**Hand-over after the customer visit**

The customer is a drives brand that sells amplifier-and-motor kits online to builders of small machines. It wants an AC servo motor with an optical encoder, 10,000 a year.

**Performance**
- 0.49 N m at 3000 rpm (154 W) continuously, 1.47 N m for short peaks, 4000 rpm at most.
- Their amplifier is fixed: three phases, 200 V class, 2.1 A continuous, 6.3 A peak, set for six poles.
- It supplies the encoder with 5 V, 0.25 A. It reads 1500 lines, an index and three pole tracks as six RS-422 pairs.
- Shaft load: 78 N across, 5 mm from the tip, and 39 N along.

**Fit**
- 65 mm square face, pilot 50 h7 and 3 mm high, four 5 mm holes on an 80 mm circle, on the diagonals.
- Plain shaft 8 h6, its tip 31 mm ahead of the mounting face.
- Three M3 holes on a 36 mm circle in the pilot's face, for a seal holder that some buyers add.
- Mounting screws with 7 mm heads go in from behind, with a straight key.
- At most 150 mm behind the mounting face. The body stays inside the 65 mm square on three sides. On the fourth, cable fittings may stand 65 mm from the axis.
- Separate power and encoder cables, with 4-way and 15-way plugs for their harness.
- At most 1.6 kg with cables.

**Conditions**
- Still air up to 40 °C, bolted to a metal machine plate. Class B winding temperature limit. IP44. The body is earthed through the power cable.
- Motors travel singly by parcel. A 50 g shock along the shaft must not upset the encoder.
- Encoder faults lead their returns, so the repair bench must change the encoder without drawing the rotor.

**Our side:** the usual resources of a small-motor maker: winding, board assembly, extrusion, forging, sintering, moulding, casting, machining, grinding, presswork, film and rubber converting, coating, and catalogue suppliers.

## Design

## What the 65 mm face leaves for a motor

The mounting screws stand 40 mm from the axis, and a 7 mm head needs a straight path past the whole body. So collar and cover are octagons. The cover's slanted sides lie 35.6 mm from the axis, which leaves 4.4 mm to the screw's centre and 0.9 mm beside its head.

The front flange needs four M4 screws outside the 50 mm pilot. They stand on a 60 mm circle, 15° off the diagonals, because the corners are cut away for the mounting screws. These threads limit the stator.

| Choice | Taken | Alternative, and why it loses |
|---|---|---|
| Stator diameter | 50 mm, 3 mm from the M4 threads | 54 mm leaves 1 mm beside them, in the bore that the stator slides through |
| Frame | One casting, fins and collar together | An extruded tube needs a separate collar, with another joint to seal and align |
| Front bearing | 22 mm outside, passes the 26 mm stator bore | A 28 mm bearing does not pass, so the finished rotor cannot go in from the rear |
| Rear bearing | Clamped both ways | Held only by a 28 N spring, the 0.26 kg rotor shifts at 28 / (0.26 × 9.81) = 11 g |
| Skew against cogging | In the magnetising | A skewed stack twists all 18 slots, their liners and wedges |

## Torque from 2.1 A

The stack is 96 sheets of 0.5 mm, 48 mm long, with 18 slots. Nine coils of 44 turns span three slots each, and three in series give 132 turns a phase. I estimate 0.286 N m/A with a cold magnet. NdFeB loses about 0.11% per K, so at 100 °C this falls to 0.261 N m/A. I allow 0.04 N m of drag, half of it for the rubber seals of the front bearing.

- Continuous, hot: 0.261 × 2.1 − 0.04 = 0.51 N m, only 4% over the target.
- Peak, hot: 0.261 × 6.3 − 0.04 = 1.60 N m.
- At 4000 rpm, cold: 0.286 × 419 / √3 = 69 V between lines, well inside the 200 V class supply.

The hot magnet sets the stack's length. At 42 mm it would give 0.228 N m/A, which leaves 0.44 N m continuous and 1.40 N m at peak, both short. The 6 mm more cost 0.09 kg: 41 g of sheets, 21 g of rotor, 16 g of frame and 9 g of copper.

The 0.53 mm wire carries 2.1 / 0.22 = 9.5 A/mm². At about 1.8 ohms a phase, that is 3 × 2.1² × 1.8 = 24 W cold, and more when hot. This heat is why the stack is shrunk into a finned frame, which passes it to the air and, through the front flange, to the machine.

The rotor is one radially oriented NdFeB ring, 24.4 × 19 × 48 mm, on a steel core. An aramid band brings it to 25 mm, for a 0.5 mm air gap. Spinning stress in the ring is only about 0.2 MPa (7600 × 5.1²), so the band's job is to keep a cracked ring out of the gap.

## Holding a steel stack in aluminium

The ground stack is 0.05 mm larger than its bore. That puts about 0.05 / 50 × 71,000 = 71 MPa of hoop stress in the thin walls, and more at the groove roots. At 140 °C the bore grows by 0.13 mm, so the stack slides in.

In service the aluminium outgrows the steel: 50 K of warming takes up 0.025 mm, all of the loosest fit. A set screw in a keyway therefore holds the stack's angle and takes the torque.

## Shaft loads and the parcel drop

Bearing centres are 95 mm apart and the 78 N acts 29 mm ahead of the front one. The rear bearing sees 78 × 29 / 95 = 24 N and the front one 102 N. Bending is worst where the 8 mm end meets its shoulder: 78 × 23 / 50.3 = 36 MPa. The 0.3 mm radius there about doubles this to 72 MPa, against some 250 MPa that C45 endures in rotating bending.

A 50 g shock on the rotor is 128 N. Inward, it passes through the rear bearing (608) to the bracket's floor. Outward, the press fit and an E-clip hold the inner ring on the shaft, and a 3 mm steel retainer with three M3 screws holds the outer ring. The front bearing (6900) slides, and a wave washer loads it, so heat growth goes forward, away from the code disc. It has rubber contact seals, because shields would leave a ring gap of about 0.3 mm open to splashes wherever the seal holder is not fitted.

## An encoder that comes off by itself

The rear bracket closes the winding space, and no wire passes it. The encoder stands behind it on its own cast housing. A glass disc is bonded to a hub on the shaft's end. A lamp in the dust ring shines through it onto a phased-array chip under the board, which needs no separate mask. Two four-channel drivers on the board's back send the signals out as six RS-422 pairs.

The disc-to-chip gap is 0.6 mm, and the chip accepts 0.2 to 1. I estimate 0.25 to 0.95 mm over all tolerances, so machined faces set the lengths of castings, shaft and hub in that chain.

Phasing is done at the hub, at any angle, while direct current holds the rotor on a pole. Slots in the housing then trim by 6° each way.

## Pieces, materials and processes at 10,000 a year

| Pieces | Material | Process, and what it asks |
|---|---|---|
| Frame, front flange, rear bracket, encoder housing, cover | Aluminium A380 | Die-cast with draft and cored holes; fits machined; frame and cover painted |
| Laminations | Electrical steel M400-50A | Progressive die; bonded stack ground outside, since a punched edge does not hold the fit |
| Slot liners, wedges, winding sleeves | PET film | Die-cut, formed hot |
| Shaft | Steel C45 | Turned, seats ground between centres, reliefs at the bearing and rotor shoulders |
| Rotor core; balance rings | Steel 11SMnPb30; brass C360 | Turned and parted from bar |
| Bearing retainer | Steel DC01 | Blanked, tapped, zinc plated |
| Disc hub | Stainless steel 430 | Turned, flats milled |
| Dust ring | PBT-GF30 | Moulded |
| Cover gasket | Rubber NBR | Die-cut |
| Encoder board | FR4 | Four layers, assembled |
| Labels | PET | Die-cut |

Bearings, wave washer, magnet, disc, chip, line drivers, lamp, glands, plugs and screws are bought.

## Two cables out of one side

Both glands are M16 × 1.5, on top. The power cable has four 0.5 mm² cores: three go to the coils, and the earth goes to an M3 screw in a pocket of the frame, on the winding's side of the bracket. The encoder cable ends in a 15-way board plug, with a loop inside that lets the cover lie beside the motor while the plug is in.

## Assembly and repair

1. Wind and varnish the stator; shrink it in from the front, against its shoulder. Fit the set screw, sleeves and power cable.
2. Build the rotor with both bearings, retainer and bracket. Guide it in from the rear between centres, against the magnet's pull.
3. Fit wave washer and front flange.
4. Add encoder housing, dust ring, hub with disc, and board. Phase the encoder.
5. Lay the gasket, plug in, close the cover.

For an encoder repair, only steps 4 and 5 are undone.

## Check against the brief

| Target | Verdict |
|---|---|
| 0.49 N m continuous, 1.47 N m peak | Not shown yet: 0.51 and 1.60 N m are calculated with the magnet at 100 °C, but margins of 4% and 9% rest on an estimated torque constant and drag; both are to be measured hot, with the sealed bearing, before release |
| 4000 rpm | 69 V induced; running to be tested |
| 78 N and 39 N on the shaft | Shaft met by calculation, 72 MPa at its shoulder against some 250; the 39 N takes the shock's path through the rear bearing; bearing life to be tested |
| Face, pilot, holes, shaft | Met: 65 mm face, pilot 50 h7 × 3 mm, four 5 mm holes on 80 mm, three M3 on 36 mm, shaft 8 h6 with its tip at 31 mm |
| Mounting screws from behind | Met, 0.9 mm beside a centred head, and 0.4 mm if an M4 screw lies fully inward in its 5 mm hole |
| 150 mm behind the face | Met, 141 mm |
| Inside 65 mm on three sides | Met: the flange is 65 mm, the collar behind it 63 mm |
| Cable fittings within 65 mm of the axis | Met, 56.9 mm |
| 1.6 kg | Met by calculation, 1.49 kg; to be weighed |
| Amplifier and encoder signals | Six poles, 1500 lines, eight driver channels and wiring for six pairs met; the encoder's current, up to 0.25 A, is to be tested |
| Separate cables, 4-way and 15-way plugs | Cables and ways met, 4 and 15; the customer has yet to confirm that Mini-Universal Mate-N-Lok plugs fit the harness |
| Earthed body | Frame met, by its own core and screw; contact to the painted cover to be tested |
| 10,000 a year | Processes chosen for it; not costed |
| Class B at 40 °C | Winding to be tested; the small plugs, rated 85 °C, miss the heat in the cover |
| IP44 | Shaft closed by the front bearing's rubber seals, also without the seal holder; splash test of shaft and housing still open |
| 50 g along the shaft | To be tested; 128 N has a solid path both ways |
| Encoder changed with the rotor in place | Met: bracket and bearings stay, only steps 4 and 5 are undone |

Three points about heat stay open. The winding has no temperature sensor, so the amplifier must limit the load; whether it does is a question for the customer. The air in the cover may reach about 100 °C, which is why the chip is a 120 °C grade and the lamp and line drivers are 125 °C ones; the small plugs are rated for only 85 °C, so they fall short there and must give way to a series rated above 100 °C, whose room on the board and under the cover has to be worked out. The model below still has the 85 °C plugs and cannot be released with them. And the stack's grip, with its heat path, weakens as the frame warms, and 50 K uses up the loosest fit: the winding's temperature has to be worked out for that state, and the fit tightened if it exceeds the class B limit.

design.py (build123d, millimetres) builds the pieces and their assembly, and ends with product, the parts list, where each made piece names the folder of its shop programs. Its other words: bodies: what moves as one, the first standing still; joins: how the copies of a body hold; joints: a tree, each at 0 in the pose drawn; cables: drawn only; order: each copy with the way it comes from, and how far; show: about six seconds of the product at work; stands: false if it is held, hung or bolted down; mounted: what a wall, door or bench holds; in_place: wound, tied or threaded where it sits; yearly: how many are made in a year; spec: the ratings, loads, sizes and flows of such a product; drives: what moves each axis; tools: tool points with their payload; tolerances: datums, sizes and fits that matter, by piece. Part 1 of 2:

FILE: design.py
"""AC servo motor, 154 W, 0.49 N m at 3000 rpm, with an optical encoder.

Pieces are built about the motor's axis: z runs rearward, y is up, and angles turn counter-clockwise as seen from behind.
A station (..._Z) is a distance behind the mounting face.
"""
import functools
import math

from build123d import *


STOCK = 0.5  # left on the castings where they are machined
M25, M3, M4, GLAND_THREAD, GLAND_PITCH = 2.5, 3, 4, 16, 1.5
PITCH = {M25: 0.45, M3: 0.5, M4: 0.7, GLAND_THREAD: GLAND_PITCH}
CLEAR = {M25: 2.9, M3: 3.4, M4: 4.5}
LEAD_IN, ROOT = 0.4, 0.6  # chamfer at a fit; radius at the root of a cast boss

# Front flange: the servo series' 65 face, with a pilot 50 h7 and four holes on an 80 circle
FLANGE, FLANGE_T, FLANGE_CORNER = 65, 5.5, 3.5
AXIS_HEIGHT = FLANGE / 2
PILOT_D, PILOT_H, OPENING_D = 50, 3, 15.5
MOUNT_R, MOUNT_D, MOUNT_SINK, DIAGONALS = 40, 5, 5.8, (45, 135, 225, 315)
FACE_R, FACE_ANGLES, FACE_DEPTH = 18, (90, 210, 330), 5
TIE_R, TIE_ANGLES, TIE_BORE, TIE_DEPTH = 30, (30, 120, 210, 300), 9, 4  # the highest head stays under the mounting face
SPRING_WASHER, WASHER_RIM = 1, 0.6  # under the heads of the four screws
SPIGOT_H, SPIGOT_PLAY, SPIGOT_WALL = 2.5, 0.02, 2.6
HUB_D, HUB_END, POCKET_Z, SEAT_Z, BOSS_D = 28, 9, 0.5, -1.5, 6.4

# Frame
TUBE_R, FIN_TIP, FIN_PITCH, FIN_T, FINS, FIN_DRAFT = 27.5, 30.1, 5.9, 1.6, 7, 2.5
TOP, RIB_X, BOSS_FLOOR, BLEND, SIDE_DRAFT = 30.4, 18.5, 29.1, 1, 1
COLLAR_Z, FRAME_END, COLLAR, COLLAR_CORNER = 93, 101.5, 31.5, 49.9  # x + y on the slanted sides
COVER_SCREW_R = 31.5
POWER_GLAND_Z, POWER_SEAT = 83.5, 30
STRIP_W, STRIP_Z = 23, 32  # milled strip under gland and rating plate
BORE_D, REAR_BORE_D, TIE_THREAD, EAR_THREAD, WAIST_Z = 50, 49, 11, 7, 83
CORED, POCKET_D, POCKET_ANGLES = 6.5, 3.6, (150, 210, 330)  # core pins in the thick places

# Stator: 18 slots, 6 poles
STACK_Z, SHEETS, SHEET_T, SHRINK_FIT, STATOR_BORE = 24, 96, 0.5, 0.05, 26
STACK = SHEETS * SHEET_T
SLOTS, SLOT_R, SLOT_END, SLOT_MOUTH, TIP_R, NECK_R = 18, 19.5, 2.17, 1.4, 13.6, 14.2
SLOT_ANGLE = 360 / SLOTS
LINER_T, LINER_PLAY, CUFF, WEDGE_T, WEDGE_R, WEDGE_LAP = 0.2, 0.02, 2.5, 0.25, 14.6, 3  # cuffs and lap keep over 2.5 of creepage from wire to iron
LINED = LINER_T + 2 * LINER_PLAY
KEY_W, KEY_FLOOR, KEY_Z, KEY_SCREW_L = 4.2, 23.9, STACK_Z + STACK / 2, 6  # a set screw in this keyway clocks the stack and takes its torque
SLEEVE_T, SLEEVE_L, SLEEVE_GAPS = 0.25, 14, (2, 44)  # film between end turns and frame; degrees left open in front and behind
COILS, COIL_D, COIL_BEND, TURNS, WIRE_D, TAPE_T = 9, 4.4, 2.8, 44, 0.53, 0.15
COIL_SPAN, FIRST_SLOT = 3 * SLOT_ANGLE, 7 * SLOT_ANGLE
END_TURN = ((SLOT_R, 0, 5), (22.5, 16, 12), (15.2, 56, 9.5), (SLOT_R, COIL_SPAN, 4))  # corners: radius, angle, height over the stack

# Rotor
MAGNET_BORE, MAGNET_D, BAND_D, BOND = 19, 24.4, 25, 0.03
MAGNET_BOND = 0.075  # an elastic bond line keeps the warm core from stretching the brittle ring
CORE_D = MAGNET_BORE - 2 * MAGNET_BOND
RING_D, RING_T, RING_EDGE = 22, 2, 0.3

# Bearings 6900 and 608, which both pass the stator's bore: bore, inner ring, outside, width
FRONT_BEARING, REAR_BEARING = (10, 13.8, 22, 6), (8, 12.5, 22, 7)
FRONT_BEARING_Z, REAR_BEARING_Z = 0, FRAME_END - REAR_BEARING[3]
BEARING_FIT, SEAT_PLAY, SEAL_PLAY = 0.005, 0.01, 0.1  # the front seals' lips are drawn just off the inner ring, on which they rub
WAVE_OUT, WAVE_IN, WAVE_T, WAVE_SQUEEZE = 21.2, 15.6, 0.22, 0.9  # the washer spreads as it is squeezed, and stays clear of its bore
CLIP_GROOVE, CLIP_D, CLIP_T, CLIP_GROOVE_W = 6, 12, 0.7, 0.8  # DIN 6799, behind the rear inner ring

# Shaft: end 8 h6
SHAFT_D, SHAFT_OUT, SHOULDER_Z, TIP_CHAMFER, SHOULDER_R, CENTRE_D = 8, 31, -3, 0.6, 0.3, 3.2
NECK_D, ROTOR_SEAT_D, ROTOR_FIT, STOP_D, STOP_L, REAR_NECK_D = 11.8, 12, 0.03, 14, 4, 10.5
STUB_D, STUB_PLAY, SHAFT_END, RELIEF_W, RELIEF_DEPTH, END_THREAD, END_SINK = 6, 0.01, 118.5, 1.1, 0.2, 7, 3.6
ROTOR_SEAT_Z, STOP_Z, STUB_Z = STACK_Z - RING_T - 1, STACK_Z + STACK + RING_T, FRAME_END + 2

# Rear bracket and bearing retainer
BRACKET_D, BRACKET_T, BRACKET_SPIGOT, BRACKET_HUB_D, REGISTER_D, CLAMP_GAP = 52, 4, 3, 27.5, 18, 0.25
EAR_R, EAR_W, EAR_ANGLES = 28.2, 6.4, (30, 120, 240, 300)  # unevenly spaced: the bracket goes on one way only
RETAINER_D, RETAINER_HOLE, RETAINER_T, RETAINER_R, RETAINER_ANGLES, SINK_D = 39, 18, 3, 15.3, (90, 210, 330), 6.9

# Earth point: a pocket in the frame's collar, open to the winding's side and shut behind by a lobe of the bracket
EARTH_R, EARTH_ANGLE, EARTH_Z, EARTH_POCKET, LOBE_W = 27, 61, 95, 6.2, 8.5
LUG_T, LUG_L, LUG_BARREL, LUG_GRIP = 0.8, 4.7, 2.8, 4

# Encoder
HOUSING_Z, HOUSING_D, HOUSING_T, HOUSING_SPIGOT, HOUSING_HOLE = FRAME_END + BRACKET_T, 48.4, 4, 2, 10
PHASE_R, PHASE_ANGLES, PHASE_SWING = 21.2, (30, 150, 270), 12  # the fine trim; the hub is set at any angle
POST_R, POST_ANGLES, POST_D, POST_THREAD = 21.2, (90, 210, 330), 5, 5.5
DOWEL_D, DOWEL_L, DOWEL_DEPTH, DOWEL_ANGLES, DOWEL_PLAY, DOWEL_SLOT = 2.5, 6, 4, (60, 247), 0.05, 3.1  # in a hole and a slot of the board, which fits one way only
DOWEL_FIT = 0.01  # the holes are reamed under size: only the press holds the m6 dowels
DUST_Z, DUST_D, DUST_WALL, DECK_Z, DECK_HOLE = HOUSING_Z + HOUSING_T, 36, 1.4, 116, 16.5
LUG_ANGLES, DUST_LUG_T, DUST_LUG_W = (0, 188), 2.5, 6  # unevenly spaced: the lamp can only lie under the detector
TRACK_R, LAMP_ANGLE, LAMP_D, LAMP_Z, LAMP_LEADS, WINDOW_W = 13, 120, 4.7, 112.8, 2.54, 4
DISC_HUB_Z, DISC_HUB_D, DISC_HUB_WALL, HUB_FLATS, HUB_FLAT_H = 110, 15, 4, 8, 1.5
DISC_HUB_L = SHAFT_END + DISC_HUB_WALL - DISC_HUB_Z
DISC_Z, DISC_D, DISC_HOLE, DISC_T = 118.5, 31, 10, 1
DISC_GAP, DETECTOR = 0.6, (5, 5, 0.9)  # the detector works from 0.2 to 1 off the disc, and to 0.2 off its track
DETECTOR_Z = DISC_Z + DISC_T + DISC_GAP
BOARD_Z, BOARD_D, BOARD_T, BOARD_HOLE, BOARD_SCREW_HOLE, NOTCH_D, NOTCH_R = DETECTOR_Z + DETECTOR[2], 49, 1.6, 12, 2.7, 8, 22.2
SOCKET_W, SOCKET_H, SOCKET_ENDS, WAY_PITCH, PLUG_H = 4.25, 4.05, 4.5, 1.25, 7.3  # JST GH, top entry
WAYS, SOCKET_Y, LAMP_WAYS, LAMP_SOCKET_R = 15, -14.5, 2, 20.3
DRIVER, DRIVER_R, DRIVER_ANGLES = (6.4, 5, 1.2), 14, (0, 180)  # TSSOP-16, drawn as a block over its leads

# Encoder cover and its gasket
GASKET_T, GASKET_SQUEEZE, GASKET_OUT, GASKET_W = 1, 0.2, 31, 3.1
COVER_Z, COVER_END, COVER, COVER_CORNER, COVER_DRAFT, COVER_EDGE = FRAME_END + GASKET_T - GASKET_SQUEEZE, 141, 30.7, 50.3, 1.2, 3
COVER_L = COVER_END - COVER_Z
NOTCH_Z, NOTCH_W = 135, 7.6  # room for the screws' heads
PAD_W, PAD_END_W, PAD_TOP, ENCODER_GLAND_Z, ENCODER_SEAT = 25, 21.6, 33.3, 130, 32.5
COVER_WALL, COVER_BOSS_D, COVER_HOLE = 2.3, 7.4, 3.6
FOOT_R, FOOT_W, FOOT_H = 33, 3, COVER_Z - FRAME_END  # four feet land on the frame and set the gasket's squeeze
MOUTH = -FOOT_H - STOCK
LABEL, LABEL_Z, FILM_T = (35, 24), 122, 0.15
PLATE, PLATE_Z = (20, 30), 49

# Glands, M16 x 1.5, and cables; the threads are cut from 8 to 6 long, to clear winding and board
GLAND_AF, GLAND_HEX, GLAND_NUT, GLAND_DOME, GLAND_H, GLAND_TAIL, GLAND_TURN = 19, 6, 8.7, 17, 24.4, 6, 57
POWER_CABLE, ENCODER_CABLE = 6, 7
CORE, LINK_D, SIGNAL_D = 1.5, 1, 0.7  # a core of the power cable, a sleeved link between coils, an encoder wire


def polar(r, angle):
    return r * math.cos(math.radians(angle)), r * math.sin(math.radians(angle))


def ring_of(r, angles, z=0):
    return [(*polar(r, a), z) for a in angles]


def slope(length, angle):
    return length * math.tan(math.radians(angle))


def outline(points, plane=Plane.XY):
    """A polygon; a point's third number rounds that corner."""
    with BuildSketch() as sketch:
        Polygon(*[p[:2] for p in points], align=None)
        for radius in sorted({p[2] for p in points if len(p) > 2}):
            corners = [Vector(p[:2]) for p in points if p[2:] == (radius,)]
            fillet([v for v in sketch.vertices() if any((Vector(v) - c).length < 1e-6 for c in corners)], radius)
    face = sketch.face()
    return plane * (face if face.normal_at().Z > 0 else -face)


def section(points):
    """Half a section (radius, z), to be revolved about z."""
    return outline(points, Plane.XZ)


def tube_section(inside, outside, z0, z1, edge=0):
    """Half the section of a ring, with its four edges broken."""
    a, b = inside / 2, outside / 2
    if not edge:
        return section([(a, z0), (b, z0), (b, z1), (a, z1)])
    return section([(a + edge, z0), (b - edge, z0), (b, z0 + edge), (b, z1 - edge), (b - edge, z1), (a + edge, z1), (a, z1 - edge), (a, z0 + edge)])


def octagon(half, corner, radius, z=0, crown=0):
    """Half is the distance of the four straight sides, corner is x + y on the slanted ones."""
    flat = corner - half
    top = [(flat + crown, half - crown, radius), *([(0, half)] if crown else []), (-flat - crown, half - crown, radius)]
    points = [(half, flat, radius), *top, (-half, flat, radius)]
    return outline(points + [(-p[0], -p[1], *p[2:]) for p in points], Plane.XY.offset(z))


def taper(d0, d1, z0, z1):
    """A drafted boss or core pin."""
    return Solid.make_cone(d0 / 2, d1 / 2, z1 - z0, Plane.XY.offset(z0))


def boss(d, top, floor):
    """A drafted boss that hangs from a floor, with a round root."""
    root = d / 2 + slope(floor - top, 3.5)
    return Solid.revolve(section([(0, top), (d / 2, top), (root, floor - 0.1, ROOT), (root + 1, floor + 0.1), (0, floor + 0.1)]), 360, Axis.Z)


def blind_thread(d, depth, way=1):
    """A tapped hole from z = 0: the thread at its major diameter, then the tap drill and its point."""
    core, end = (d - PITCH[d]) / 2, depth + 3 * PITCH[d]
    points = [(0, 0), (d / 2, 0), (d / 2, depth), (core, depth), (core, end), (0.1, end + slope(core, 20)), (0, end + slope(core, 20))]
    return Solid.revolve(section([(r, way * z) for r, z in points]), 360, Axis.Z)


def dowel_hole():
    """A reamed hole down from z = 0, with its lead-in, then the drill and its point."""
    r, core, end = (DOWEL_D - DOWEL_FIT) / 2, DOWEL_D / 2 - 0.1, DOWEL_DEPTH + 1
    points = [(0, 0), (r + 0.3, 0), (r, 0.3), (r, DOWEL_DEPTH), (core, DOWEL_DEPTH), (core, end), (0.1, end + slope(core, 20)), (0, end + slope(core, 20))]
    return Solid.revolve(section([(x, -z) for x, z in points]), 360, Axis.Z)


def spoke(inner, outer, angle, width, z=0):
    """A radial slot or ear, between the centres of its round ends."""
    with BuildSketch(Plane.XY.offset(z)) as shape:
        with PolarLocations((inner + outer) / 2, 1, angle):
            SlotCenterToCenter(outer - inner, width)
    return shape.sketch


def gland_plane(z, height):
    """The seat of a gland; its normal points up."""
    return Plane((0, height, z), x_dir=(1, 0, 0), z_dir=(0, 1, 0))


# ---------------------------------------------------------------- housings

@functools.cache
def flange_casting():
    front, back, hub, end = -STOCK, FLANGE_T + STOCK, HUB_D / 2, HUB_END + STOCK
    pilot, spigot, seat, lip = PILOT_D / 2 + STOCK, BORE_D / 2, FRONT_BEARING[2] / 2, OPENING_D / 2 - STOCK
    rim = FLANGE_T + SPIGOT_H
    with BuildPart() as pockets:
        with BuildSketch(Plane.XY.offset(rim)) as plan:
            Circle(spigot - SPIGOT_WALL)
            Circle(hub + 0.2, mode=Mode.SUBTRACT)
            with PolarLocations(FACE_R, len(FACE_ANGLES), FACE_ANGLES[0]):
                Rectangle(FACE_R, BOSS_D - 1, mode=Mode.SUBTRACT)
            fillet(plan.vertices(), 1.8)
        extrude(amount=POCKET_Z - rim, taper=3.5)
        fillet(pockets.edges().group_by(Axis.Z)[0], 1)
    with BuildPart() as casting:
        with BuildSketch(Plane.XY.offset(front)):
            RectangleRounded(FLANGE, FLANGE, FLANGE_CORNER)
        extrude(amount=back - front, taper=2)
        Cylinder(spigot - 1, 4 * FLANGE_T, mode=Mode.SUBTRACT)
        revolve(section([(lip, front - PILOT_H), (pilot - 0.2, front - PILOT_H), (pilot, front, ROOT), (pilot + 1, front), (pilot + 1, back), (spigot + STOCK, back, ROOT),
                         (spigot + 0.3, rim), (hub, rim), (hub - 1, end), (seat - 0.3, end), (seat - 0.85, SEAT_Z + STOCK, 0.8), (lip - 0.3, SEAT_Z + STOCK)]), Axis.Z)
        add(pockets.part, mode=Mode.SUBTRACT)
        with Locations(*ring_of(TIE_R, TIE_ANGLES)):
            add(taper(TIE_BORE - 0.4, TIE_BORE - 1.2, front - 1, TIE_DEPTH - STOCK), mode=Mode.SUBTRACT)
        with Locations(*ring_of(MOUNT_R, DIAGONALS)):
            add(taper(MOUNT_D - 1.3, MOUNT_D - 0.4, front, back), mode=Mode.SUBTRACT)
    return casting.part


def make_front_flange():
    spigot, seat, rim = (BORE_D - SPIGOT_PLAY) / 2, (FRONT_BEARING[2] + SEAT_PLAY) / 2, FLANGE_T + SPIGOT_H
    pilot, lip, c = PILOT_D / 2, OPENING_D / 2, LEAD_IN
    with BuildPart() as flange:
        add(flange_casting())
        # Turned: mounting face and pilot; back face and spigot; opening, bearing seat and hub
        revolve(section([(0, -5), (FLANGE, -5), (FLANGE, 0), (pilot, 0), (pilot, c - PILOT_H), (pilot - c, -PILOT_H), (0, -PILOT_H)]), Axis.Z, mode=Mode.SUBTRACT)
        revolve(section([(spigot, FLANGE_T), (FLANGE, FLANGE_T), (FLANGE, rim + 1), (spigot - c - 1, rim + 1), (spigot, rim - c)]), Axis.Z, mode=Mode.SUBTRACT)
        revolve(section([(0, -5), (lip, -5), (lip, SEAT_Z), (seat, SEAT_Z), (seat, HUB_END - c), (seat + c, HUB_END), (HUB_D, HUB_END), (HUB_D, HUB_END + 1), (0, HUB_END + 1)]), Axis.Z, mode=Mode.SUBTRACT)
        with Locations(*[Location(p, (180, 0, 0)) for p in ring_of(MOUNT_R, DIAGONALS)]):
            CounterSinkHole(MOUNT_D / 2, MOUNT_SINK / 2, counter_sink_angle=90)
        with Locations(*[Location(p, (180, 0, 0)) for p in ring_of(TIE_R, TIE_ANGLES)]):
            CounterBoreHole(CLEAR[M4] / 2, TIE_BORE / 2, TIE_DEPTH)
        with Locations(*ring_of(FACE_R, FACE_ANGLES, -PILOT_H)):
            add(blind_thread(M3, FACE_DEPTH), mode=Mode.SUBTRACT)
            add(taper(M3 + 0.6, M3, 0, 0.3), mode=Mode.SUBTRACT)
    return flange.part


def fin_section(z):
    """One side of the frame, from the parting at x = 0: seven fins between a flat top and bottom."""
    edge, points = TOP - slope(RIB_X, SIDE_DRAFT), []
    levels = [(k - FINS // 2) * FIN_PITCH for k in range(FINS)]
    flank = lambda level, side, x: (x, level + side * (FIN_T / 2 + slope(FIN_TIP - x, FIN_DRAFT)))
    root = lambda level, side: flank(level, side, math.sqrt(TUBE_R**2 - (level + side * FIN_T / 2) ** 2) + 0.1)
    for k, level in enumerate(levels):
        below, above = (*root(level, -1), 1.2), (*root(level, 1), 1.2)
        if k == 0:
            below = (*flank(level, -1, RIB_X), 3)
        if k == FINS - 2:  # the last groove is filled by a screw's boss
            above = (BOSS_FLOOR, level + FIN_T, 1.2)
        if k == FINS - 1:
            below, above = (BOSS_FLOOR, level - FIN_T, 1.2), (*flank(level, 1, RIB_X), 3)
        points += [below, (*flank(level, -1, FIN_TIP), 0.6), (*flank(level, 1, FIN_TIP), 0.6), above]
    return outline([(0, -TOP), (RIB_X, -edge, 0.8), *points, (RIB_X, edge, 0.8), (0, TOP)], Plane.XY.offset(z))


def earth_pocket(width, z):
    return spoke(EARTH_R - EARTH_POCKET, EARTH_R, EARTH_ANGLE, width, z)


@functools.cache
def frame_casting():
    """Fins and collar are one casting; the die parts at x = 0, and slides core the bore from both ends."""
    front, back = FLANGE_T - STOCK, FRAME_END + STOCK
    face = Plane((0, 0, COLLAR_Z - slope(COLLAR / 2, SIDE_DRAFT)), x_dir=(0, 1, 0), z_dir=(-slope(1, SIDE_DRAFT), 0, 1))
    with BuildPart() as side:
        with BuildSketch(Plane.XY.offset(COLLAR_Z - 2)):
            Rectangle(FLANGE, 1.5 * FLANGE, align=(Align.MIN, Align.CENTER))
        extrude(amount=back - COLLAR_Z + 2)
        split(bisect_by=face)
        extrude(fin_section(front), amount=back - front)
        joint = [e for e in side.edges() if abs(face.to_local_coords(e.center()).Z) < 1e-4 and 0.1 < e.center().X < COLLAR and abs(e.center().Y) < COLLAR]
        fillet(joint, BLEND)
        extrude(octagon(COLLAR, COLLAR_CORNER, 2, front, slope(COLLAR_CORNER - COLLAR, SIDE_DRAFT)), amount=back - front, mode=Mode.INTERSECT)
    with BuildPart() as casting:
        with PolarLocations(0, 2):
            add(side.part)
        revolve(section([(0, front), (BORE_D / 2 - 0.3, front), (BORE_D / 2 - 1.3, WAIST_Z), (REAR_BORE_D / 2 - 0.3, back), (0, back)]), Axis.Z, mode=Mode.SUBTRACT)
        with Locations(*ring_of(TIE_R, TIE_ANGLES)):
            add(taper(3.2, 2.5, front, front + CORED), mode=Mode.SUBTRACT)
        with Locations(*ring_of(EAR_R, EAR_ANGLES)):
            add(taper(2.2, 2.7, back - CORED, back), mode=Mode.SUBTRACT)
        extrude(earth_pocket(EARTH_POCKET - STOCK, back), amount=EARTH_Z + STOCK - back, taper=3.5, mode=Mode.SUBTRACT)
        with Locations(*ring_of(EAR_R - 0.3, POCKET_ANGLES)):
            add(taper(POCKET_D - 0.7, POCKET_D, back - CORED, back), mode=Mode.SUBTRACT)
    return casting.part


def make_frame():
    bore, rear, c = BORE_D / 2, REAR_BORE_D / 2, LEAD_IN
    with BuildPart() as frame:
        add(frame_casting())
        # Turned: both ends, the stator's seat with its shoulder, and the bracket's register
        revolve(section([(0, 0), (FLANGE, 0), (FLANGE, FLANGE_T), (bore + c, FLANGE_T), (bore, FLANGE_T + c), (bore, STACK_Z + STACK), (rear, STACK_Z + STACK),
                         (rear, FRAME_END - c), (rear + c, FRAME_END), (FLANGE, FRAME_END), (FLANGE, FRAME_END + 1), (0, FRAME_END + 1)]), Axis.Z, mode=Mode.SUBTRACT)
        with Locations(*ring_of(TIE_R, TIE_ANGLES, FLANGE_T)):
            add(blind_thread(M4, TIE_THREAD), mode=Mode.SUBTRACT)
        extrude(earth_pocket(EARTH_POCKET, EARTH_Z), amount=FRAME_END - EARTH_Z, mode=Mode.SUBTRACT)
        with Locations(*ring_of(EAR_R, EAR_ANGLES, FRAME_END), *ring_of(EARTH_R, [EARTH_ANGLE], EARTH_Z)):
            add(blind_thread(M3, EAR_THREAD, -1), mode=Mode.SUBTRACT)
        with Locations(*ring_of(COVER_SCREW_R, DIAGONALS, FRAME_END)):
            Cylinder(M3 / 2, FRAME_END - COLLAR_Z + 1, align=(Align.CENTER, Align.CENTER, Align.MAX), mode=Mode.SUBTRACT)
        with BuildSketch(gland_plane(POWER_GLAND_Z, POWER_SEAT)):
            with Locations((0, (POWER_GLAND_Z - STRIP_Z) / 2)):
                SlotCenterToCenter(POWER_GLAND_Z - STRIP_Z, STRIP_W, rotation=90)
        extrude(amount=3, mode=Mode.SUBTRACT)
        with Locations(gland_plane(POWER_GLAND_Z, POWER_SEAT)):
            Hole(GLAND_THREAD / 2, 10)
        with Locations(gland_plane(KEY_Z, POWER_SEAT)):
            Hole(M4 / 2, 8)
    return frame.part


@functools.cache
def bracket_casting():
    back, spigot, hub, seat = BRACKET_T + STOCK, REAR_BORE_D / 2, BRACKET_HUB_D / 2, REAR_BEARING[2] / 2
    nose, web = CLAMP_GAP - REAR_BEARING[3] - STOCK, 1
    with BuildPart() as casting:
        with BuildSketch(Plane.XY.offset(back)) as plan:
            Circle(BRACKET_D / 2)
            for angle in EAR_ANGLES:
                add(spoke(0, EAR_R, angle, EAR_W + 0.3))
            add(spoke(0, EARTH_R, EARTH_ANGLE, LOBE_W))
            fillet([v for v in plan.vertices() if abs(math.hypot(v.X, v.Y) - BRACKET_D / 2) < 1e-4], ROOT)
        extrude(amount=-back - STOCK, taper=2.5)
        Cylinder(spigot - 1, 4 * BRACKET_T, mode=Mode.SUBTRACT)
        revolve(section([(REGISTER_D / 2 - 0.3, back), (spigot + STOCK, back), (spigot + STOCK, -STOCK), (spigot + 0.3, -BRACKET_SPIGOT), (spigot - 2.2, -BRACKET_SPIGOT, 0.8),
                         (spigot - 2.6, web, 1.2), (hub + 0.5, web, 1.2), (hub, nose), (seat - 0.3, nose), (seat - 0.8, -STOCK, 0.8), (REGISTER_D / 2 - 0.7, -STOCK)]), Axis.Z)
        with Locations(*ring_of(RETAINER_R, RETAINER_ANGLES)):
            add(boss(BOSS_D, nose, web))
        with Locations(*ring_of(PHASE_R, PHASE_ANGLES)):
            add(boss(BOSS_D - 0.4, -BRACKET_SPIGOT, web))
    return casting.part


def make_rear_bracket():
    spigot, seat, register, nose, c = (REAR_BORE_D - SPIGOT_PLAY) / 2, (REAR_BEARING[2] + SEAT_PLAY) / 2, REGISTER_D / 2, CLAMP_GAP - REAR_BEARING[3], LEAD_IN
    with BuildPart() as bracket:
        add(bracket_casting())
        # Turned: seat face and spigot; bearing seat, encoder register and both faces
        revolve(section([(spigot, 0), (FLANGE, 0), (FLANGE, -BRACKET_SPIGOT - 1), (spigot - c - 1, -BRACKET_SPIGOT - 1), (spigot, c - BRACKET_SPIGOT)]), Axis.Z, mode=Mode.SUBTRACT)
        revolve(section([(0, nose - 1), (spigot, nose - 1), (spigot, nose), (seat + c, nose), (seat, nose + c), (seat, 0), (register, 0), (register, BRACKET_T - c),
                         (register + c, BRACKET_T), (FLANGE, BRACKET_T), (FLANGE, BRACKET_T + 1), (0, BRACKET_T + 1)]), Axis.Z, mode=Mode.SUBTRACT)
        with Locations(*ring_of(EAR_R, EAR_ANGLES, BRACKET_T)):
            Hole(CLEAR[M3] / 2)
        with Locations(*ring_of(RETAINER_R, RETAINER_ANGLES, BRACKET_T)):
            CounterSinkHole(CLEAR[M3] / 2, SINK_D / 2, counter_sink_angle=90)
        with Locations(*ring_of(PHASE_R, PHASE_ANGLES, BRACKET_T)):
            Hole(M3 / 2)
    return bracket.part


def cover_section(inset=0):
    return octagon(COVER - inset, COVER_CORNER - inset * math.sqrt(2), 5.5 - inset, MOUTH)


def notch_section(z, width):
    with BuildSketch(Plane.XY.offset(z)) as notch:
        with Locations((COVER_SCREW_R + 5, 0)):
            SlotCenterToCenter(10, width)
    return notch.sketch


def pad_section(z, width, top, foot):
    return outline([(-width / 2, foot), (width / 2, foot), (width / 2, top, 0.6), (-width / 2, top, 0.6)], Plane.XY.offset(z))


def gland_core():
    """The pin that cores the hole for the cover's gland."""
    return gland_plane(ENCODER_GLAND_Z - COVER_Z, ENCODER_SEAT) * taper(GLAND_THREAD - 3.6, GLAND_THREAD - 2.2, -8, 2)


@functools.cache
def cover_casting():
    floor, seat = COVER_L - COVER_WALL, NOTCH_Z - COVER_Z
    with BuildPart() as room:
        extrude(cover_section(COVER_WALL), amount=floor - MOUTH, taper=COVER_DRAFT)
        fillet(room.faces().sort_by(Axis.Z)[-1].edges(), 0.8)
        with Locations(*ring_of(COVER_SCREW_R, DIAGONALS)):
            add(taper(COVER_BOSS_D, COVER_BOSS_D + 1.6, MOUTH, seat), mode=Mode.SUBTRACT)
            add(taper(NOTCH_W + 3.6, NOTCH_W + 4.6, seat - COVER_WALL, COVER_L), mode=Mode.SUBTRACT)
    with BuildPart() as notch:
        extrude(notch_section(COVER_L + 1, NOTCH_W + 1), amount=seat - COVER_L - 1, taper=4)
    with BuildPart() as casting:
        extrude(cover_section(), amount=COVER_L - MOUTH, taper=COVER_DRAFT)
        fillet(casting.faces().sort_by(Axis.Z)[-1].edges(), COVER_EDGE)
        loft([pad_section(MOUTH, PAD_W, PAD_TOP, COVER - 2), pad_section(COVER_L, PAD_END_W, PAD_TOP - 0.6, COVER - 5)])
        fillet([e for e in casting.edges(Select.NEW) if e.length > COVER_L / 2], ROOT)
        add(room.part, mode=Mode.SUBTRACT)
        with PolarLocations(0, len(DIAGONALS), DIAGONALS[0]):
            add(notch.part, mode=Mode.SUBTRACT)
        with Locations(*ring_of(COVER_SCREW_R, DIAGONALS)):
            add(taper(COVER_HOLE + 1.3, COVER_HOLE, MOUTH, seat + 0.1), mode=Mode.SUBTRACT)
        add(gland_core(), mode=Mode.SUBTRACT)
    return casting.part


def make_encoder_cover():
    seat = gland_plane(ENCODER_GLAND_Z - COVER_Z, ENCODER_SEAT)
    with BuildPart() as cover:
        add(cover_casting())
        split(bisect_by=Plane.XY.offset(-FOOT_H))
        with BuildSketch():
            Circle(FLANGE)
            with PolarLocations(FOOT_R, len(DIAGONALS), DIAGONALS[0]):
                Rectangle(5, FOOT_W, align=(Align.MIN, Align.CENTER), mode=Mode.SUBTRACT)
        extrude(amount=MOUTH, mode=Mode.SUBTRACT)
        with BuildSketch(seat):
            with Locations((0, -STRIP_W / 2)):
                Rectangle(2 * PAD_W, 2 * STRIP_W)
        extrude(amount=3, mode=Mode.SUBTRACT)
        with Locations(seat):
            Hole(GLAND_THREAD / 2, 8)
    return cover.part


def make_cover_gasket():
    slot = M3 + 0.4
    with BuildPart() as gasket:
        with BuildSketch() as ring:
            add(octagon(GASKET_OUT, COLLAR_CORNER - 0.4, 4))
            add(octagon(GASKET_OUT - GASKET_W, COLLAR_CORNER - 0.4 - GASKET_W * math.sqrt(2), 1), mode=Mode.SUBTRACT)
            with PolarLocations(COVER_SCREW_R, len(DIAGONALS), DIAGONALS[0]):
                Circle(slot / 2 + GASKET_W)
            add(octagon(GASKET_OUT, COLLAR_CORNER - 0.4, 4), mode=Mode.INTERSECT)
            with PolarLocations(0, len(DIAGONALS), DIAGONALS[0]):
                add(notch_section(0, slot), mode=Mode.SUBTRACT)
        extrude(amount=GASKET_T)
    return gasket.part


def make_film(size):
    with BuildPart() as film:
        with BuildSketch():
            RectangleRounded(*size, 1)
        extrude(amount=FILM_T)
    return film.part


def make_encoder_label():
    return make_film(LABEL)


def make_rating_plate():
    return make_film(PLATE)


def make_bearing_retainer():
    with BuildPart() as retainer:
        with BuildSketch():
            Circle(RETAINER_D / 2)
            Circle(RETAINER_HOLE / 2, mode=Mode.SUBTRACT)
            with Locations(*ring_of(RETAINER_R, RETAINER_ANGLES)):
                Circle(M3 / 2, mode=Mode.SUBTRACT)
        extrude(amount=RETAINER_T)
    return retainer.part


# ---------------------------------------------------------------- stator

def flank(x, inset=0):
    """A point on the side of the slot that lies along x; the teeth have parallel sides."""
    half = math.radians(SLOT_ANGLE / 2)
    return x, (SLOT_END - inset - (SLOT_R - x) * math.sin(half)) / math.cos(half)


def pear(inset=0, mouth=(), start=NECK_R):
    """A slot, or what lies an inset within it: straight flanks and a round end."""
    neck, (dx, dy) = flank(start, inset), polar(SLOT_END - inset, 90 + SLOT_ANGLE / 2)
    side = [(SLOT_R + dx, dy), neck, *mouth]
    with BuildSketch() as slot:
        with BuildLine():
            Polyline(*side, *[(x, -y) for x, y in reversed(side)])
            ThreePointArc((SLOT_R + dx, -dy), (SLOT_R + SLOT_END - inset, 0), side[0])
        make_face()
    return slot.sketch


def slot_shape():
    return pear(mouth=[(TIP_R, SLOT_MOUTH / 2), (STATOR_BORE / 2 - 0.5, SLOT_MOUTH / 2)])


def make_lamination():
    with BuildPart() as lamination:
        with BuildSketch():
            Circle((BORE_D + SHRINK_FIT) / 2)
            Circle(STATOR_BORE / 2, mode=Mode.SUBTRACT)
            with PolarLocations(0, SLOTS):
                add(slot_shape(), mode=Mode.SUBTRACT)
            with Locations((0, KEY_FLOOR)):
                RectangleRounded(KEY_W, 2, 0.3, align=(Align.CENTER, Align.MIN), mode=Mode.SUBTRACT)
        extrude(amount=SHEET_T)
    return lamination.part


def make_sleeve(bore, gap):
    """A curled strip, whose gap lies about x."""
    outside = bore - 2 * LINER_PLAY
    with BuildPart() as sleeve:
        revolve(tube_section(outside - 2 * SLEEVE_T, outside, 0, SLEEVE_L).rotate(Axis.Z, gap / 2), Axis.Z, 360 - gap)
    return sleeve.part


def make_front_sleeve():
    return make_sleeve(BORE_D, SLEEVE_GAPS[0])


def make_rear_sleeve():
    return make_sleeve(REAR_BORE_D, SLEEVE_GAPS[1])


def make_slot_liner():
    with BuildPart() as liner:
        with BuildSketch(Plane.XY.offset(-CUFF)):
            add(pear(LINER_PLAY))
            add(pear(LINER_PLAY + LINER_T), mode=Mode.SUBTRACT)
        extrude(amount=STACK + 2 * CUFF)
    return liner.part


def nose_radius(inset):
    return SLOT_END - inset - (SLOT_R - WEDGE_R) * math.sin(math.radians(SLOT_ANGLE / 2))


def nose(inset, end):
    """The slot's narrow part, an inset within it: round toward the bore, with straight flanks out to the end."""
    dx, dy = polar(nose_radius(inset), 90 + SLOT_ANGLE / 2)
    side = [(WEDGE_R + dx, dy), flank(end, inset)]
    with BuildSketch() as shape:
        with BuildLine():
            Polyline(*side, *[(x, -y) for x, y in reversed(side)])
            ThreePointArc((WEDGE_R + dx, -dy), (WEDGE_R - nose_radius(inset), 0), side[0])
        make_face()
    return shape.sketch


def make_slot_wedge():
    """A U of film that shuts the slot. It is as long as the liner, and its legs lap inside the liner's."""
    with BuildPart() as wedge:
        with BuildSketch(Plane.XY.offset(-CUFF)):
            add(nose(LINED, NECK_R + WEDGE_LAP))
            add(nose(LINED + WEDGE_T, SLOT_R), mode=Mode.SUBTRACT)
        extrude(amount=STACK + 2 * CUFF)
    return wedge.part


def coil_corners():
    """The middle line of the rear end turn. It climbs over one neighbour and dives inside the other."""
    return [Vector(*polar(r, a), STACK + h) for r, a, h in END_TURN]


def end_turn():
    rear = coil_corners()
    roots = [Vector(p.X, p.Y, STACK + CUFF + 0.1) for p in (rear[0], rear[-1])]
    with BuildLine() as path:
        FilletPolyline(roots[0], *rear, roots[1], radius=COIL_BEND)
    return Plane(roots[0]), path.wire()


def make_coil():
    # The turns are drawn as one hank; their copper fills 48% of the lined slot and 64% of the end turn
    root, path = end_turn()
    with BuildPart() as coil:
        with BuildSketch(root):
            Circle(COIL_D / 2)
        sweep(path=path)
        with BuildSketch(Plane.XY.offset(STACK / 2)):
            with PolarLocations(0, 2, 0, COIL_SPAN, endpoint=True):
                add(pear(LINED, start=NECK_R + WEDGE_LAP + 0.1))
                add(nose(LINED + WEDGE_T + LINER_PLAY, SLOT_R))
        extrude(amount=STACK / 2 + CUFF + 0.1)
        mirror(about=Plane.XY.offset(STACK / 2))
    return coil.part


def make_rear_tape():
    """Wrapped round an end turn from cuff to cuff: two layers part the phases wherever they cross."""
    root, path = end_turn()
    with BuildPart() as tape:
        with BuildSketch(root):
            Circle(COIL_D / 2 + LINER_PLAY + TAPE_T)
            Circle(COIL_D / 2 + LINER_PLAY, mode=Mode.SUBTRACT)
        sweep(path=path)
    return tape.part


def make_front_tape():
    with BuildPart() as tape:
        mirror(make_rear_tape(), about=Plane.XY.offset(STACK / 2))
    return tape.part


# ---------------------------------------------------------------- rotor

def shaft_seats():
    """The ground diameters: size, from, to."""
    return [(SHAFT_D, -SHAFT_OUT, SHOULDER_Z - SHOULDER_R), (FRONT_BEARING[0] + BEARING_FIT, SHOULDER_Z, FRONT_BEARING_Z + FRONT_BEARING[3] - RELIEF_W),
            (ROTOR_SEAT_D + ROTOR_FIT, ROTOR_SEAT_Z, STOP_Z - RELIEF_W), (REAR_BEARING[0] + BEARING_FIT, REAR_BEARING_Z + RELIEF_W, STUB_Z), (STUB_D - STUB_PLAY, STUB_Z + RELIEF_W, SHAFT_END)]


def make_shaft():
    end, front, rotor, rear, stub = [size / 2 for size, _, _ in shaft_seats()]
    shoulder, centre, c = FRONT_BEARING_Z + FRONT_BEARING[3], CENTRE_D / 2, LEAD_IN
    relief = lambda r, z, way: [(r, z + way * RELIEF_W), (r - RELIEF_DEPTH, z + way * RELIEF_W), (r - RELIEF_DEPTH, z)][::-way]
    groove = [(rear, FRAME_END), (CLIP_GROOVE / 2, FRAME_END), (CLIP_GROOVE / 2, FRAME_END + CLIP_GROOVE_W), (rear, FRAME_END + CLIP_GROOVE_W)]
    with BuildPart() as shaft:
        revolve(section([(0, centre - 0.2 - SHAFT_OUT), (0.2, centre - 0.2 - SHAFT_OUT), (centre, -SHAFT_OUT), (end - TIP_CHAMFER, -SHAFT_OUT), (end, TIP_CHAMFER - SHAFT_OUT), (end, SHOULDER_Z, SHOULDER_R),
                         (front - c, SHOULDER_Z), (front, SHOULDER_Z + c), *relief(front, shoulder, -1), (NECK_D / 2, shoulder), (NECK_D / 2, ROTOR_SEAT_Z - 0.5), (rotor, ROTOR_SEAT_Z),
                         *relief(rotor, STOP_Z, -1), (STOP_D / 2, STOP_Z), (STOP_D / 2, STOP_Z + STOP_L), (REAR_NECK_D / 2, STOP_Z + STOP_L, 0.2), (REAR_NECK_D / 2, REAR_BEARING_Z),
                         *relief(rear, REAR_BEARING_Z, 1), *groove, (rear, STUB_Z - c), (rear - c, STUB_Z), *relief(stub, STUB_Z, 1), (stub, SHAFT_END - c), (stub - c, SHAFT_END),
                         (END_SINK / 2, SHAFT_END), (0, SHAFT_END - END_SINK / 2)]), Axis.Z)
        with Locations((0, 0, SHAFT_END)):
            add(blind_thread(M3, END_THREAD, -1), mode=Mode.SUBTRACT)
    return shaft.part


def make_ring(inside, outside, length, edge=0):
    with BuildPart() as ring:
        revolve(tube_section(inside, outside, 0, length, edge), Axis.Z)
    return ring.part


def make_rotor_core():
    return make_ring(ROTOR_SEAT_D, CORE_D, STACK, LEAD_IN)


def make_balance_ring():
    return make_ring(ROTOR_SEAT_D, RING_D, RING_T, RING_EDGE)


def make_magnet():
    """One ring. It is magnetised after banding, with six poles that are skewed by one slot."""
    return make_ring(MAGNET_BORE, MAGNET_D, STACK, RING_EDGE)


def make_magnet_band():
    return make_ring(MAGNET_D + BOND, BAND_D, STACK)


def ball_track(size):
    """Radius of the balls' circle, and of a ball."""
    return (size[0] + size[2]) / 4, (size[2] - size[0]) * 0.145


def make_inner_ring(size):
    track, ball = ball_track(size)
    with BuildPart() as ring:
        revolve(tube_section(size[0], size[1], 0, size[3], 0.2), Axis.Z)
        with Locations((0, 0, size[3] / 2)):
            Torus(track, ball + 0.02, mode=Mode.SUBTRACT)
    return ring.part


def make_outer_ring(size, gap=0.6):
    # With both shields or seals, and the balls as the ring that they sweep
    (track, ball), width = ball_track(size), size[3]
    land = 2 * track + 1.3 * ball
    with BuildPart() as ring:
        revolve(tube_section(land, size[2], 0, width, 0.3), Axis.Z)
        for z in (0.4, width - 0.8):
            revolve(tube_section(size[1] + gap, land + 1, z, z + 0.4), Axis.Z)
        with Locations((0, 0, width / 2)):
            Torus(track, ball)
    return ring.part


def make_wave_washer():
    """Three waves, at their free height. Its squeeze loads the front bearing with 28 N."""
    swing = (FRONT_BEARING_Z - SEAT_Z + WAVE_SQUEEZE - WAVE_T) / 2
    rim = lambda d: Edge.make_spline([Vector(*polar(d / 2, a), swing * (1 + math.cos(math.radians(3 * a)))) for a in range(0, 360, 10)], periodic=True)
    with BuildPart() as washer:
        add(Solid.extrude(Face.make_surface_from_curves(rim(WAVE_IN), rim(WAVE_OUT)), (0, 0, WAVE_T)))
    return washer.part


def make_clip():  # its three lobes are plain arcs
    with BuildPart() as clip:
        with BuildSketch():
            Circle(CLIP_D / 2)
            Circle(CLIP_GROOVE / 2, mode=Mode.SUBTRACT)
            Rectangle(CLIP_D, 5.3, align=(Align.MIN, Align.CENTER), mode=Mode.SUBTRACT)
            with PolarLocations(3.2, 2, 120, 240):
                Circle(1.4, mode=Mode.SUBTRACT)
        extrude(amount=CLIP_T)
    return clip.part


# ---------------------------------------------------------------- encoder

def phasing_slot():
    """Narrowest at the top, where the screw's head bears."""
    with BuildPart() as slot:
        for z, width in ((-STOCK, CLEAR[M3] + 0.6), (HOUSING_T, CLEAR[M3])):
            with BuildSketch(Plane.XY.offset(z)):
                SlotArc(Edge.make_circle(PHASE_R, start_angle=-PHASE_SWING / 2, end_angle=PHASE_SWING / 2), width)
        loft()
    return slot.part


@functools.cache
def housing_casting():
    spigot, hole, rim, top = REGISTER_D / 2 + STOCK, HOUSING_HOLE / 2, DUST_D / 2 - DUST_WALL - 0.3, BOARD_Z - HOUSING_Z + STOCK
    with BuildPart() as casting:
        revolve(section([(hole, -HOUSING_SPIGOT), (spigot - 0.2, -HOUSING_SPIGOT), (spigot, -STOCK), (HOUSING_D / 2 + 0.3, -STOCK), (HOUSING_D / 2 + 0.1, HOUSING_T),
                         (rim, HOUSING_T), (rim - 0.15, HOUSING_T + 1), (rim - 1.6, HOUSING_T + 1), (rim - 1.8, HOUSING_T), (hole + 0.4, HOUSING_T)]), Axis.Z)
        with Locations(*ring_of(POST_R, POST_ANGLES + DOWEL_ANGLES)):
            add(taper(POST_D + 0.8, POST_D, HOUSING_T, top))
        with PolarLocations(0, len(PHASE_ANGLES), PHASE_ANGLES[0]):
            add(phasing_slot(), mode=Mode.SUBTRACT)
    return casting.part


def make_encoder_housing():
    spigot, top, c = (REGISTER_D - SPIGOT_PLAY) / 2, BOARD_Z - HOUSING_Z, LEAD_IN
    with BuildPart() as housing:
        add(housing_casting())
        revolve(section([(spigot, 0), (HOUSING_D, 0), (HOUSING_D, -HOUSING_SPIGOT - 1), (spigot - c - 1, -HOUSING_SPIGOT - 1), (spigot, c - HOUSING_SPIGOT)]), Axis.Z, mode=Mode.SUBTRACT)
        split(bisect_by=Plane.XY.offset(top), keep=Keep.BOTTOM)
        with Locations(*ring_of(POST_R, POST_ANGLES, top)):
            add(blind_thread(M25, POST_THREAD, -1), mode=Mode.SUBTRACT)
        with Locations(*ring_of(POST_R, DOWEL_ANGLES, top)):
            add(dowel_hole(), mode=Mode.SUBTRACT)
        with Locations(*ring_of(POST_R, LUG_ANGLES, HOUSING_T)):
            Hole(M25 / 2)
    return housing.part


def dust_window():
    """An opening at the foot of the dust ring, for the lamp's leads."""
    with BuildPart() as window:
        with BuildSketch():
            with PolarLocations(DUST_D / 2, 1, LAMP_ANGLE):
                Rectangle(6, WINDOW_W + 0.6)
        extrude(amount=LAMP_Z - DUST_Z, taper=4)
    return window.part


def make_dust_ring():
    """A wall round the disc, and a deck under it that holds the lamp."""
    outer, deck, top, lamp = DUST_D / 2, DECK_Z - DUST_Z, BOARD_Z - DUST_Z - 0.3, LAMP_Z - DUST_Z
    inner, upper = outer - DUST_WALL, deck + DUST_WALL
    with BuildPart() as holder:
        extrude(spoke(TRACK_R, outer, LAMP_ANGLE, LAMP_D + 2.2, deck), amount=lamp - deck, taper=2)
        Cylinder(outer - DUST_WALL / 2, 2 * top, mode=Mode.INTERSECT)
    with BuildPart() as ring:
        revolve(section([(inner, 0), (outer, 0), (outer - 0.2, top), (inner, top), (inner - 0.1, upper, 0.5), (DECK_HOLE / 2, upper), (DECK_HOLE / 2 + 0.05, deck), (inner - 0.15, deck, 0.5)]), Axis.Z)
        add(holder.part)
        with Locations(*ring_of(TRACK_R, [LAMP_ANGLE])):
            add(taper(LAMP_D + 0.15, LAMP_D + 0.05, lamp, upper), mode=Mode.SUBTRACT)
        with BuildSketch():
            for angle in LUG_ANGLES:
                add(spoke(0, POST_R, angle, DUST_LUG_W))
            Circle(outer - DUST_WALL / 2, mode=Mode.SUBTRACT)
            with Locations(*ring_of(POST_R, LUG_ANGLES)):
                Circle(CLEAR[M25] / 2, mode=Mode.SUBTRACT)
        extrude(amount=DUST_LUG_T)
        add(dust_window(), mode=Mode.SUBTRACT)
    return ring.part


def make_disc_hub():
    """The floor of its bore seats on the shaft's end, which sets the disc's gap. A key turns it by its flats until the centre screw clamps it."""
    bore, body, spigot, seat, c = STUB_D / 2, DISC_HUB_D / 2, DISC_HOLE / 2 - BOND, DISC_Z - DISC_HUB_Z, RING_EDGE
    top, floor, hole = DISC_HUB_L, SHAFT_END - DISC_HUB_Z, CLEAR[M3] / 2
    with BuildPart() as hub:
        revolve(section([(hole, floor), (bore, floor), (bore, c), (bore + c, 0), (body - c, 0), (body, c), (body, seat), (spigot, seat), (spigot, top - c), (spigot - c, top), (hole, top)]), Axis.Z)
        with BuildSketch(Plane.XY.offset(top)):
            with PolarLocations(HUB_FLATS / 2, 2):
                Rectangle(body, DISC_HUB_D, align=(Align.MIN, Align.CENTER))
        extrude(amount=-HUB_FLAT_H, mode=Mode.SUBTRACT)
    return hub.part


def make_dowel():
    with BuildPart() as dowel:
        Cylinder(DOWEL_D / 2, DOWEL_L, align=(Align.CENTER, Align.CENTER, Align.MIN))
        chamfer(dowel.edges().filter_by(GeomType.CIRCLE), 0.25)
    return dowel.part


def make_code_disc():
    return make_ring(DISC_HOLE, DISC_D, DISC_T)


def make_block(x, y, z):
    with BuildPart() as block:
        Box(x, y, z, align=(Align.CENTER, Align.CENTER, Align.MIN))
    return block.part


def make_detector():
    return make_block(*DETECTOR)


def make_line_driver():
    return make_block(*DRIVER)


def make_lamp():
    """A TO-46 can with a lens; its rim lies under z = 0."""
    with BuildPart() as lamp:
        revolve(section([(0, -0.4), (2.7, -0.4), (2.7, 0), (LAMP_D / 2, 0), (LAMP_D / 2, 3.2), (2, 3.2), (2, 4.6, 1.3), (0, 4.6)]), Axis.Z)
        with GridLocations(1, LAMP_LEADS, 1, 2):
            Cylinder(0.25, 1.4, align=(Align.CENTER, Align.CENTER, Align.MAX))
    return lamp.part


def board_shape():
    """Notches let a key reach the phasing screws, and the middle hole the hub."""
    with BuildSketch() as shape:
        Circle(BOARD_D / 2)
        with PolarLocations(NOTCH_R, len(PHASE_ANGLES), PHASE_ANGLES[0]):
            Circle(NOTCH_D / 2, mode=Mode.SUBTRACT)
        Circle(BOARD_HOLE / 2, mode=Mode.SUBTRACT)
    return shape.sketch


def dowel_line():
    """The angle of the line from one dowel to the other, along which the slot lies."""
    return sum(DOWEL_ANGLES) / 2 - 90


def make_encoder_board():
    hole, slot = ring_of(POST_R, DOWEL_ANGLES)
    with BuildPart() as board:
        with BuildSketch():
            add(board_shape())
            with Locations(hole):
                Circle((DOWEL_D + DOWEL_PLAY) / 2, mode=Mode.SUBTRACT)
            with Locations(slot):
                SlotOverall(DOWEL_SLOT, DOWEL_D + DOWEL_PLAY, dowel_line(), mode=Mode.SUBTRACT)
        extrude(amount=BOARD_T)
        with Locations(*ring_of(POST_R, POST_ANGLES, BOARD_T)):
            Hole(BOARD_SCREW_HOLE / 2)
    return board.part


def plug_section(ways, z, play=0):
    """A rib at one end keys the plug."""
    row = (ways - 1) * WAY_PITCH
    with BuildSketch(Plane.XY.offset(z)) as plug:
        Rectangle(row + SOCKET_ENDS - 2 + play, SOCKET_W - 1.6 + play)
        with Locations((row / 2, 1.3)):
            Rectangle(1 + play, 0.8 + play)
    return plug.sketch


def make_board_socket(ways):
    with BuildPart() as socket:
        add(make_block((ways - 1) * WAY_PITCH + SOCKET_ENDS, SOCKET_W, SOCKET_H))
        extrude(plug_section(ways, 1, -0.03), amount=SOCKET_H, mode=Mode.SUBTRACT)
    return socket.part


def make_board_plug(ways):
    with BuildPart() as plug:
        extrude(plug_section(ways, 1), amount=PLUG_H - 1)
    return plug.part


# ---------------------------------------------------------------- fittings and screws

def make_gland(cable, nut_turn):
    # z = 0 is the seat. Body, rubber insert and domed nut are one solid, drawn tight on the cable
    corner, flat = GLAND_AF / 2 + 1.1, GLAND_AF / 2
    with BuildPart() as gland:
        revolve(section([(5, -GLAND_TAIL), (GLAND_THREAD / 2, -GLAND_TAIL), (GLAND_THREAD / 2, 0), (7, 0), (7, GLAND_NUT), (flat - 0.1, GLAND_NUT), (flat - 0.1, GLAND_H, 6),
                         (cable / 2 - 0.1, GLAND_H), (cable / 2 - 0.1, GLAND_NUT), (5, GLAND_NUT)]), Axis.Z)
        with BuildSketch():
            RegularPolygon(flat, 6, major_radius=False)
            Circle(corner, mode=Mode.INTERSECT)
            Circle(6, mode=Mode.SUBTRACT)
        extrude(amount=GLAND_HEX)
        with BuildSketch(Plane.XY.offset(GLAND_NUT)):
            RegularPolygon(flat, 6, major_radius=False, rotation=nut_turn)
            Circle(corner, mode=Mode.INTERSECT)
            Circle(6, mode=Mode.SUBTRACT)
            for side in (-8, 8):
                with PolarLocations(corner - 0.35, 6, nut_turn + side):
                    Circle(0.4, mode=Mode.SUBTRACT)
        extrude(amount=GLAND_DOME - GLAND_NUT)
        revolve(section([(flat + 0.1, GLAND_DOME), (corner + 0.5, GLAND_DOME), (corner + 0.5, GLAND_DOME - 1.2)]), Axis.Z, mode=Mode.SUBTRACT)
    return gland.part

def make_screw(d, length, head, height, drive, washer=0):
    """The face that bears on the work is z = 0; a captive spring washer lies under the head."""
    r, h, tip = d / 2, head / 2, washer - length
    top = washer + height
    crown = [(h, washer + height * 0.45), (h * 0.82, top - height * 0.2), (h * 0.4, top)] if drive == "cross" else [(h, top - 0.3), (h - 0.3, top)]
    with BuildPart() as screw:
        revolve(section([(0, tip), (r - 0.12 * d, tip), (r, tip + 0.12 * d), (r, 0), (h, 0), *[(*p, d / 2) if drive == "cross" and k == 1 else p for k, p in enumerate(crown)], (0, top)]), Axis.Z)
        if drive == "cross":
            for turn in (0, 90):
                arm = outline([(-0.55 * d, top), (-0.12 * d, top - 0.55 * d), (0.12 * d, top - 0.55 * d), (0.55 * d, top)], Plane.XZ.rotated((0, 0, turn)))
                extrude(arm, amount=0.11 * d, both=True, mode=Mode.SUBTRACT)
        else:
            with BuildSketch(Plane.XY.offset(top)):
                RegularPolygon(drive / 2, 6, major_radius=False)
            extrude(amount=-0.55 * height, mode=Mode.SUBTRACT)
        if washer:  # its rim, its seam under the head, and its split
            revolve(tube_section(head - 1, head + WASHER_RIM, 0, washer - 0.15), Axis.Z)
            revolve(tube_section(head - 1, head + 1, washer - 0.15, washer), Axis.Z, mode=Mode.SUBTRACT)
            with Locations(Location((r + 0.3, 0, 0), (20, 0, 0))):
                Box(h, 0.5, 2 * washer - 0.3, align=(Align.MIN, Align.CENTER, Align.CENTER), mode=Mode.SUBTRACT)
    return screw.part


def make_countersunk_screw(length):
    with BuildPart() as screw:
        revolve(section([(0, -length), (1.15, -length), (M3 / 2, 0.35 - length), (M3 / 2, -1.86), (3.36, 0), (0, 0)]), Axis.Z)
        with BuildSketch():
            RegularPolygon(1, 6, major_radius=False)
        extrude(amount=-1.3, mode=Mode.SUBTRACT)
    return screw.part


def make_set_screw(d, length):
    with BuildPart() as screw:
        revolve(section([(0, -length), (0.38 * d, -length), (d / 2, 0.12 * d - length), (d / 2, 0), (0, 0)]), Axis.Z)
        with BuildSketch():
            RegularPolygon(d / 4, 6, major_radius=False)
        extrude(amount=-d / 2, mode=Mode.SUBTRACT)
    return screw.part


def make_earth_lug():
    """A flag terminal: its barrel lies across the tongue."""
    with BuildPart() as lug:
        with BuildSketch():
            Circle(2.75)
            Rectangle(LUG_L, LUG_GRIP, align=(Align.MAX, Align.CENTER))
            Circle(1.6, mode=Mode.SUBTRACT)
        extrude(amount=LUG_T)
        with BuildSketch(Plane.XZ):
            with Locations((-LUG_L, LUG_BARREL / 2)):
                Circle(LUG_BARREL / 2)
        extrude(amount=LUG_GRIP / 2, both=True)
    return lug.part


def make_cable_plug(columns, rows):
    # A latching housing at 4.14 pitch, lying on z = 0; its cable enters at the origin's end. Keys and contacts are left out
    pitch = 4.14
    width, height = columns * pitch + 1.5, rows * pitch + 1.5
    with BuildPart() as plug:
        Box(width, 14, height, align=(Align.CENTER, Align.MIN, Align.MIN))
        with BuildSketch(Plane((0, 14, height / 2), x_dir=(1, 0, 0), z_dir=(0, 1, 0))):
            with GridLocations(pitch, pitch, columns, rows):
                RectangleRounded(3.4, 3.4, 0.8)
                Circle(1, mode=Mode.SUBTRACT)
        extrude(amount=9)
        latch = outline([(5, height), (9, height), (9, height + 1), (20, height + 1), (20, height), (22, height + 2), (5, height + 2)], Plane.YZ)
        extrude(latch, amount=1.8, both=True)
    return plug.part


# ---------------------------------------------------------------- assembly

MOTOR = Plane((0, 0, AXIS_HEIGHT), x_dir=(-1, 0, 0), z_dir=(0, 1, 0)).location
FORWARD = Rotation(180, 0, 0)


def at(z=0, angle=0, r=0):
    return MOTOR * Rotation(0, 0, angle) * Pos(r, 0, z)


def point(x, y, z):
    return [-x, z, AXIS_HEIGHT + y]


def spot(r, angle, z):
    return point(*polar(r, angle), z)


def outward(angle):
    x, y = polar(1, angle)
    return [-x, 0, y]


def names(piece, count):
    return [f"{piece}-{k + 1}" for k in range(count)]


FLANGE_SCREW_L, COVER_SCREW_L = 12, 40
EARTH_PLACE = at(EARTH_Z, EARTH_ANGLE, EARTH_R)
LAMP_SOCKET_PLACE = at(BOARD_Z + BOARD_T, LAMP_ANGLE, LAMP_SOCKET_R) * Rotation(0, 0, 90)
COIL_ANGLES = [FIRST_SLOT + k * 360 / COILS for k in range(COILS)]
POWER_PLUG_AT, ENCODER_PLUG_AT = (-54, 211), (-88, 161)

if __name__ == "__main__":
    lamination, liner, wedge, coil = make_lamination(), make_slot_liner(), make_slot_wedge(), make_coil()
    front_tape, rear_tape, balance_ring, dowel, driver = make_front_tape(), make_rear_tape(), make_balance_ring(), make_dowel(), make_line_driver()
    flange_screw = make_screw(M4, FLANGE_SCREW_L, 7, 2.6, "cross", SPRING_WASHER)
    cap_screw, cover_screw = make_screw(M3, 10, 5.5, 3, 2.5), make_screw(M3, COVER_SCREW_L, 5.6, 2.4, "cross")
    small_screw, retainer_screw = make_screw(M25, 6, 5, 2.1, "cross"), make_countersunk_screw(14)
    label_place = at(LABEL_Z, 180, COVER - slope(LABEL_Z - FRAME_END, COVER_DRAFT)) * Rotation(0, 90 - COVER_DRAFT, 90)
    socket_place = MOTOR * Pos(0, SOCKET_Y, BOARD_Z + BOARD_T)
    assembly = Compound(children=[
        at() * make_frame(),  # Frame-1
        at() * make_front_flange(),  # Front flange-1
        *[at(TIE_DEPTH, a, TIE_R) * FORWARD * flange_screw for a in TIE_ANGLES],  # Flange screw
        *[at(STACK_Z + k * SHEET_T) * lamination for k in range(SHEETS)],  # Stator lamination
        *[at(STACK_Z, FIRST_SLOT + k * SLOT_ANGLE) * liner for k in range(SLOTS)],  # Slot liner
        *[at(STACK_Z, FIRST_SLOT + k * SLOT_ANGLE) * wedge for k in range(SLOTS)],  # Slot wedge
        *[at(STACK_Z, a) * coil for a in COIL_ANGLES],  # Stator coil
        *[at(STACK_Z, a) * front_tape for a in COIL_ANGLES],  # Front phase tape
        *[at(STACK_Z, a) * rear_tape for a in COIL_ANGLES],  # Rear phase tape
        MOTOR * gland_plane(KEY_Z, KEY_FLOOR + KEY_SCREW_L).location * make_set_screw(M4, KEY_SCREW_L),  # Stator set screw with thread lock-1
        at(STACK_Z - SLEEVE_L, 70) * make_front_sleeve(),  # Front winding sleeve-1
        at(STACK_Z + STACK, 90) * make_rear_sleeve(),  # Rear winding sleeve-1
        at() * make_shaft(),  # Shaft-1
        at(STACK_Z) * make_rotor_core(),  # Rotor core-1
        *[at(z) * balance_ring for z in (STACK_Z + STACK, STACK_Z - RING_T)],  # Balance ring
        at(STACK_Z) * make_magnet(),  # Rotor magnet-1
        at(STACK_Z) * make_magnet_band(),  # Magnet band-1
        at(FRONT_BEARING_Z) * make_inner_ring(FRONT_BEARING),  # Front bearing inner ring-1
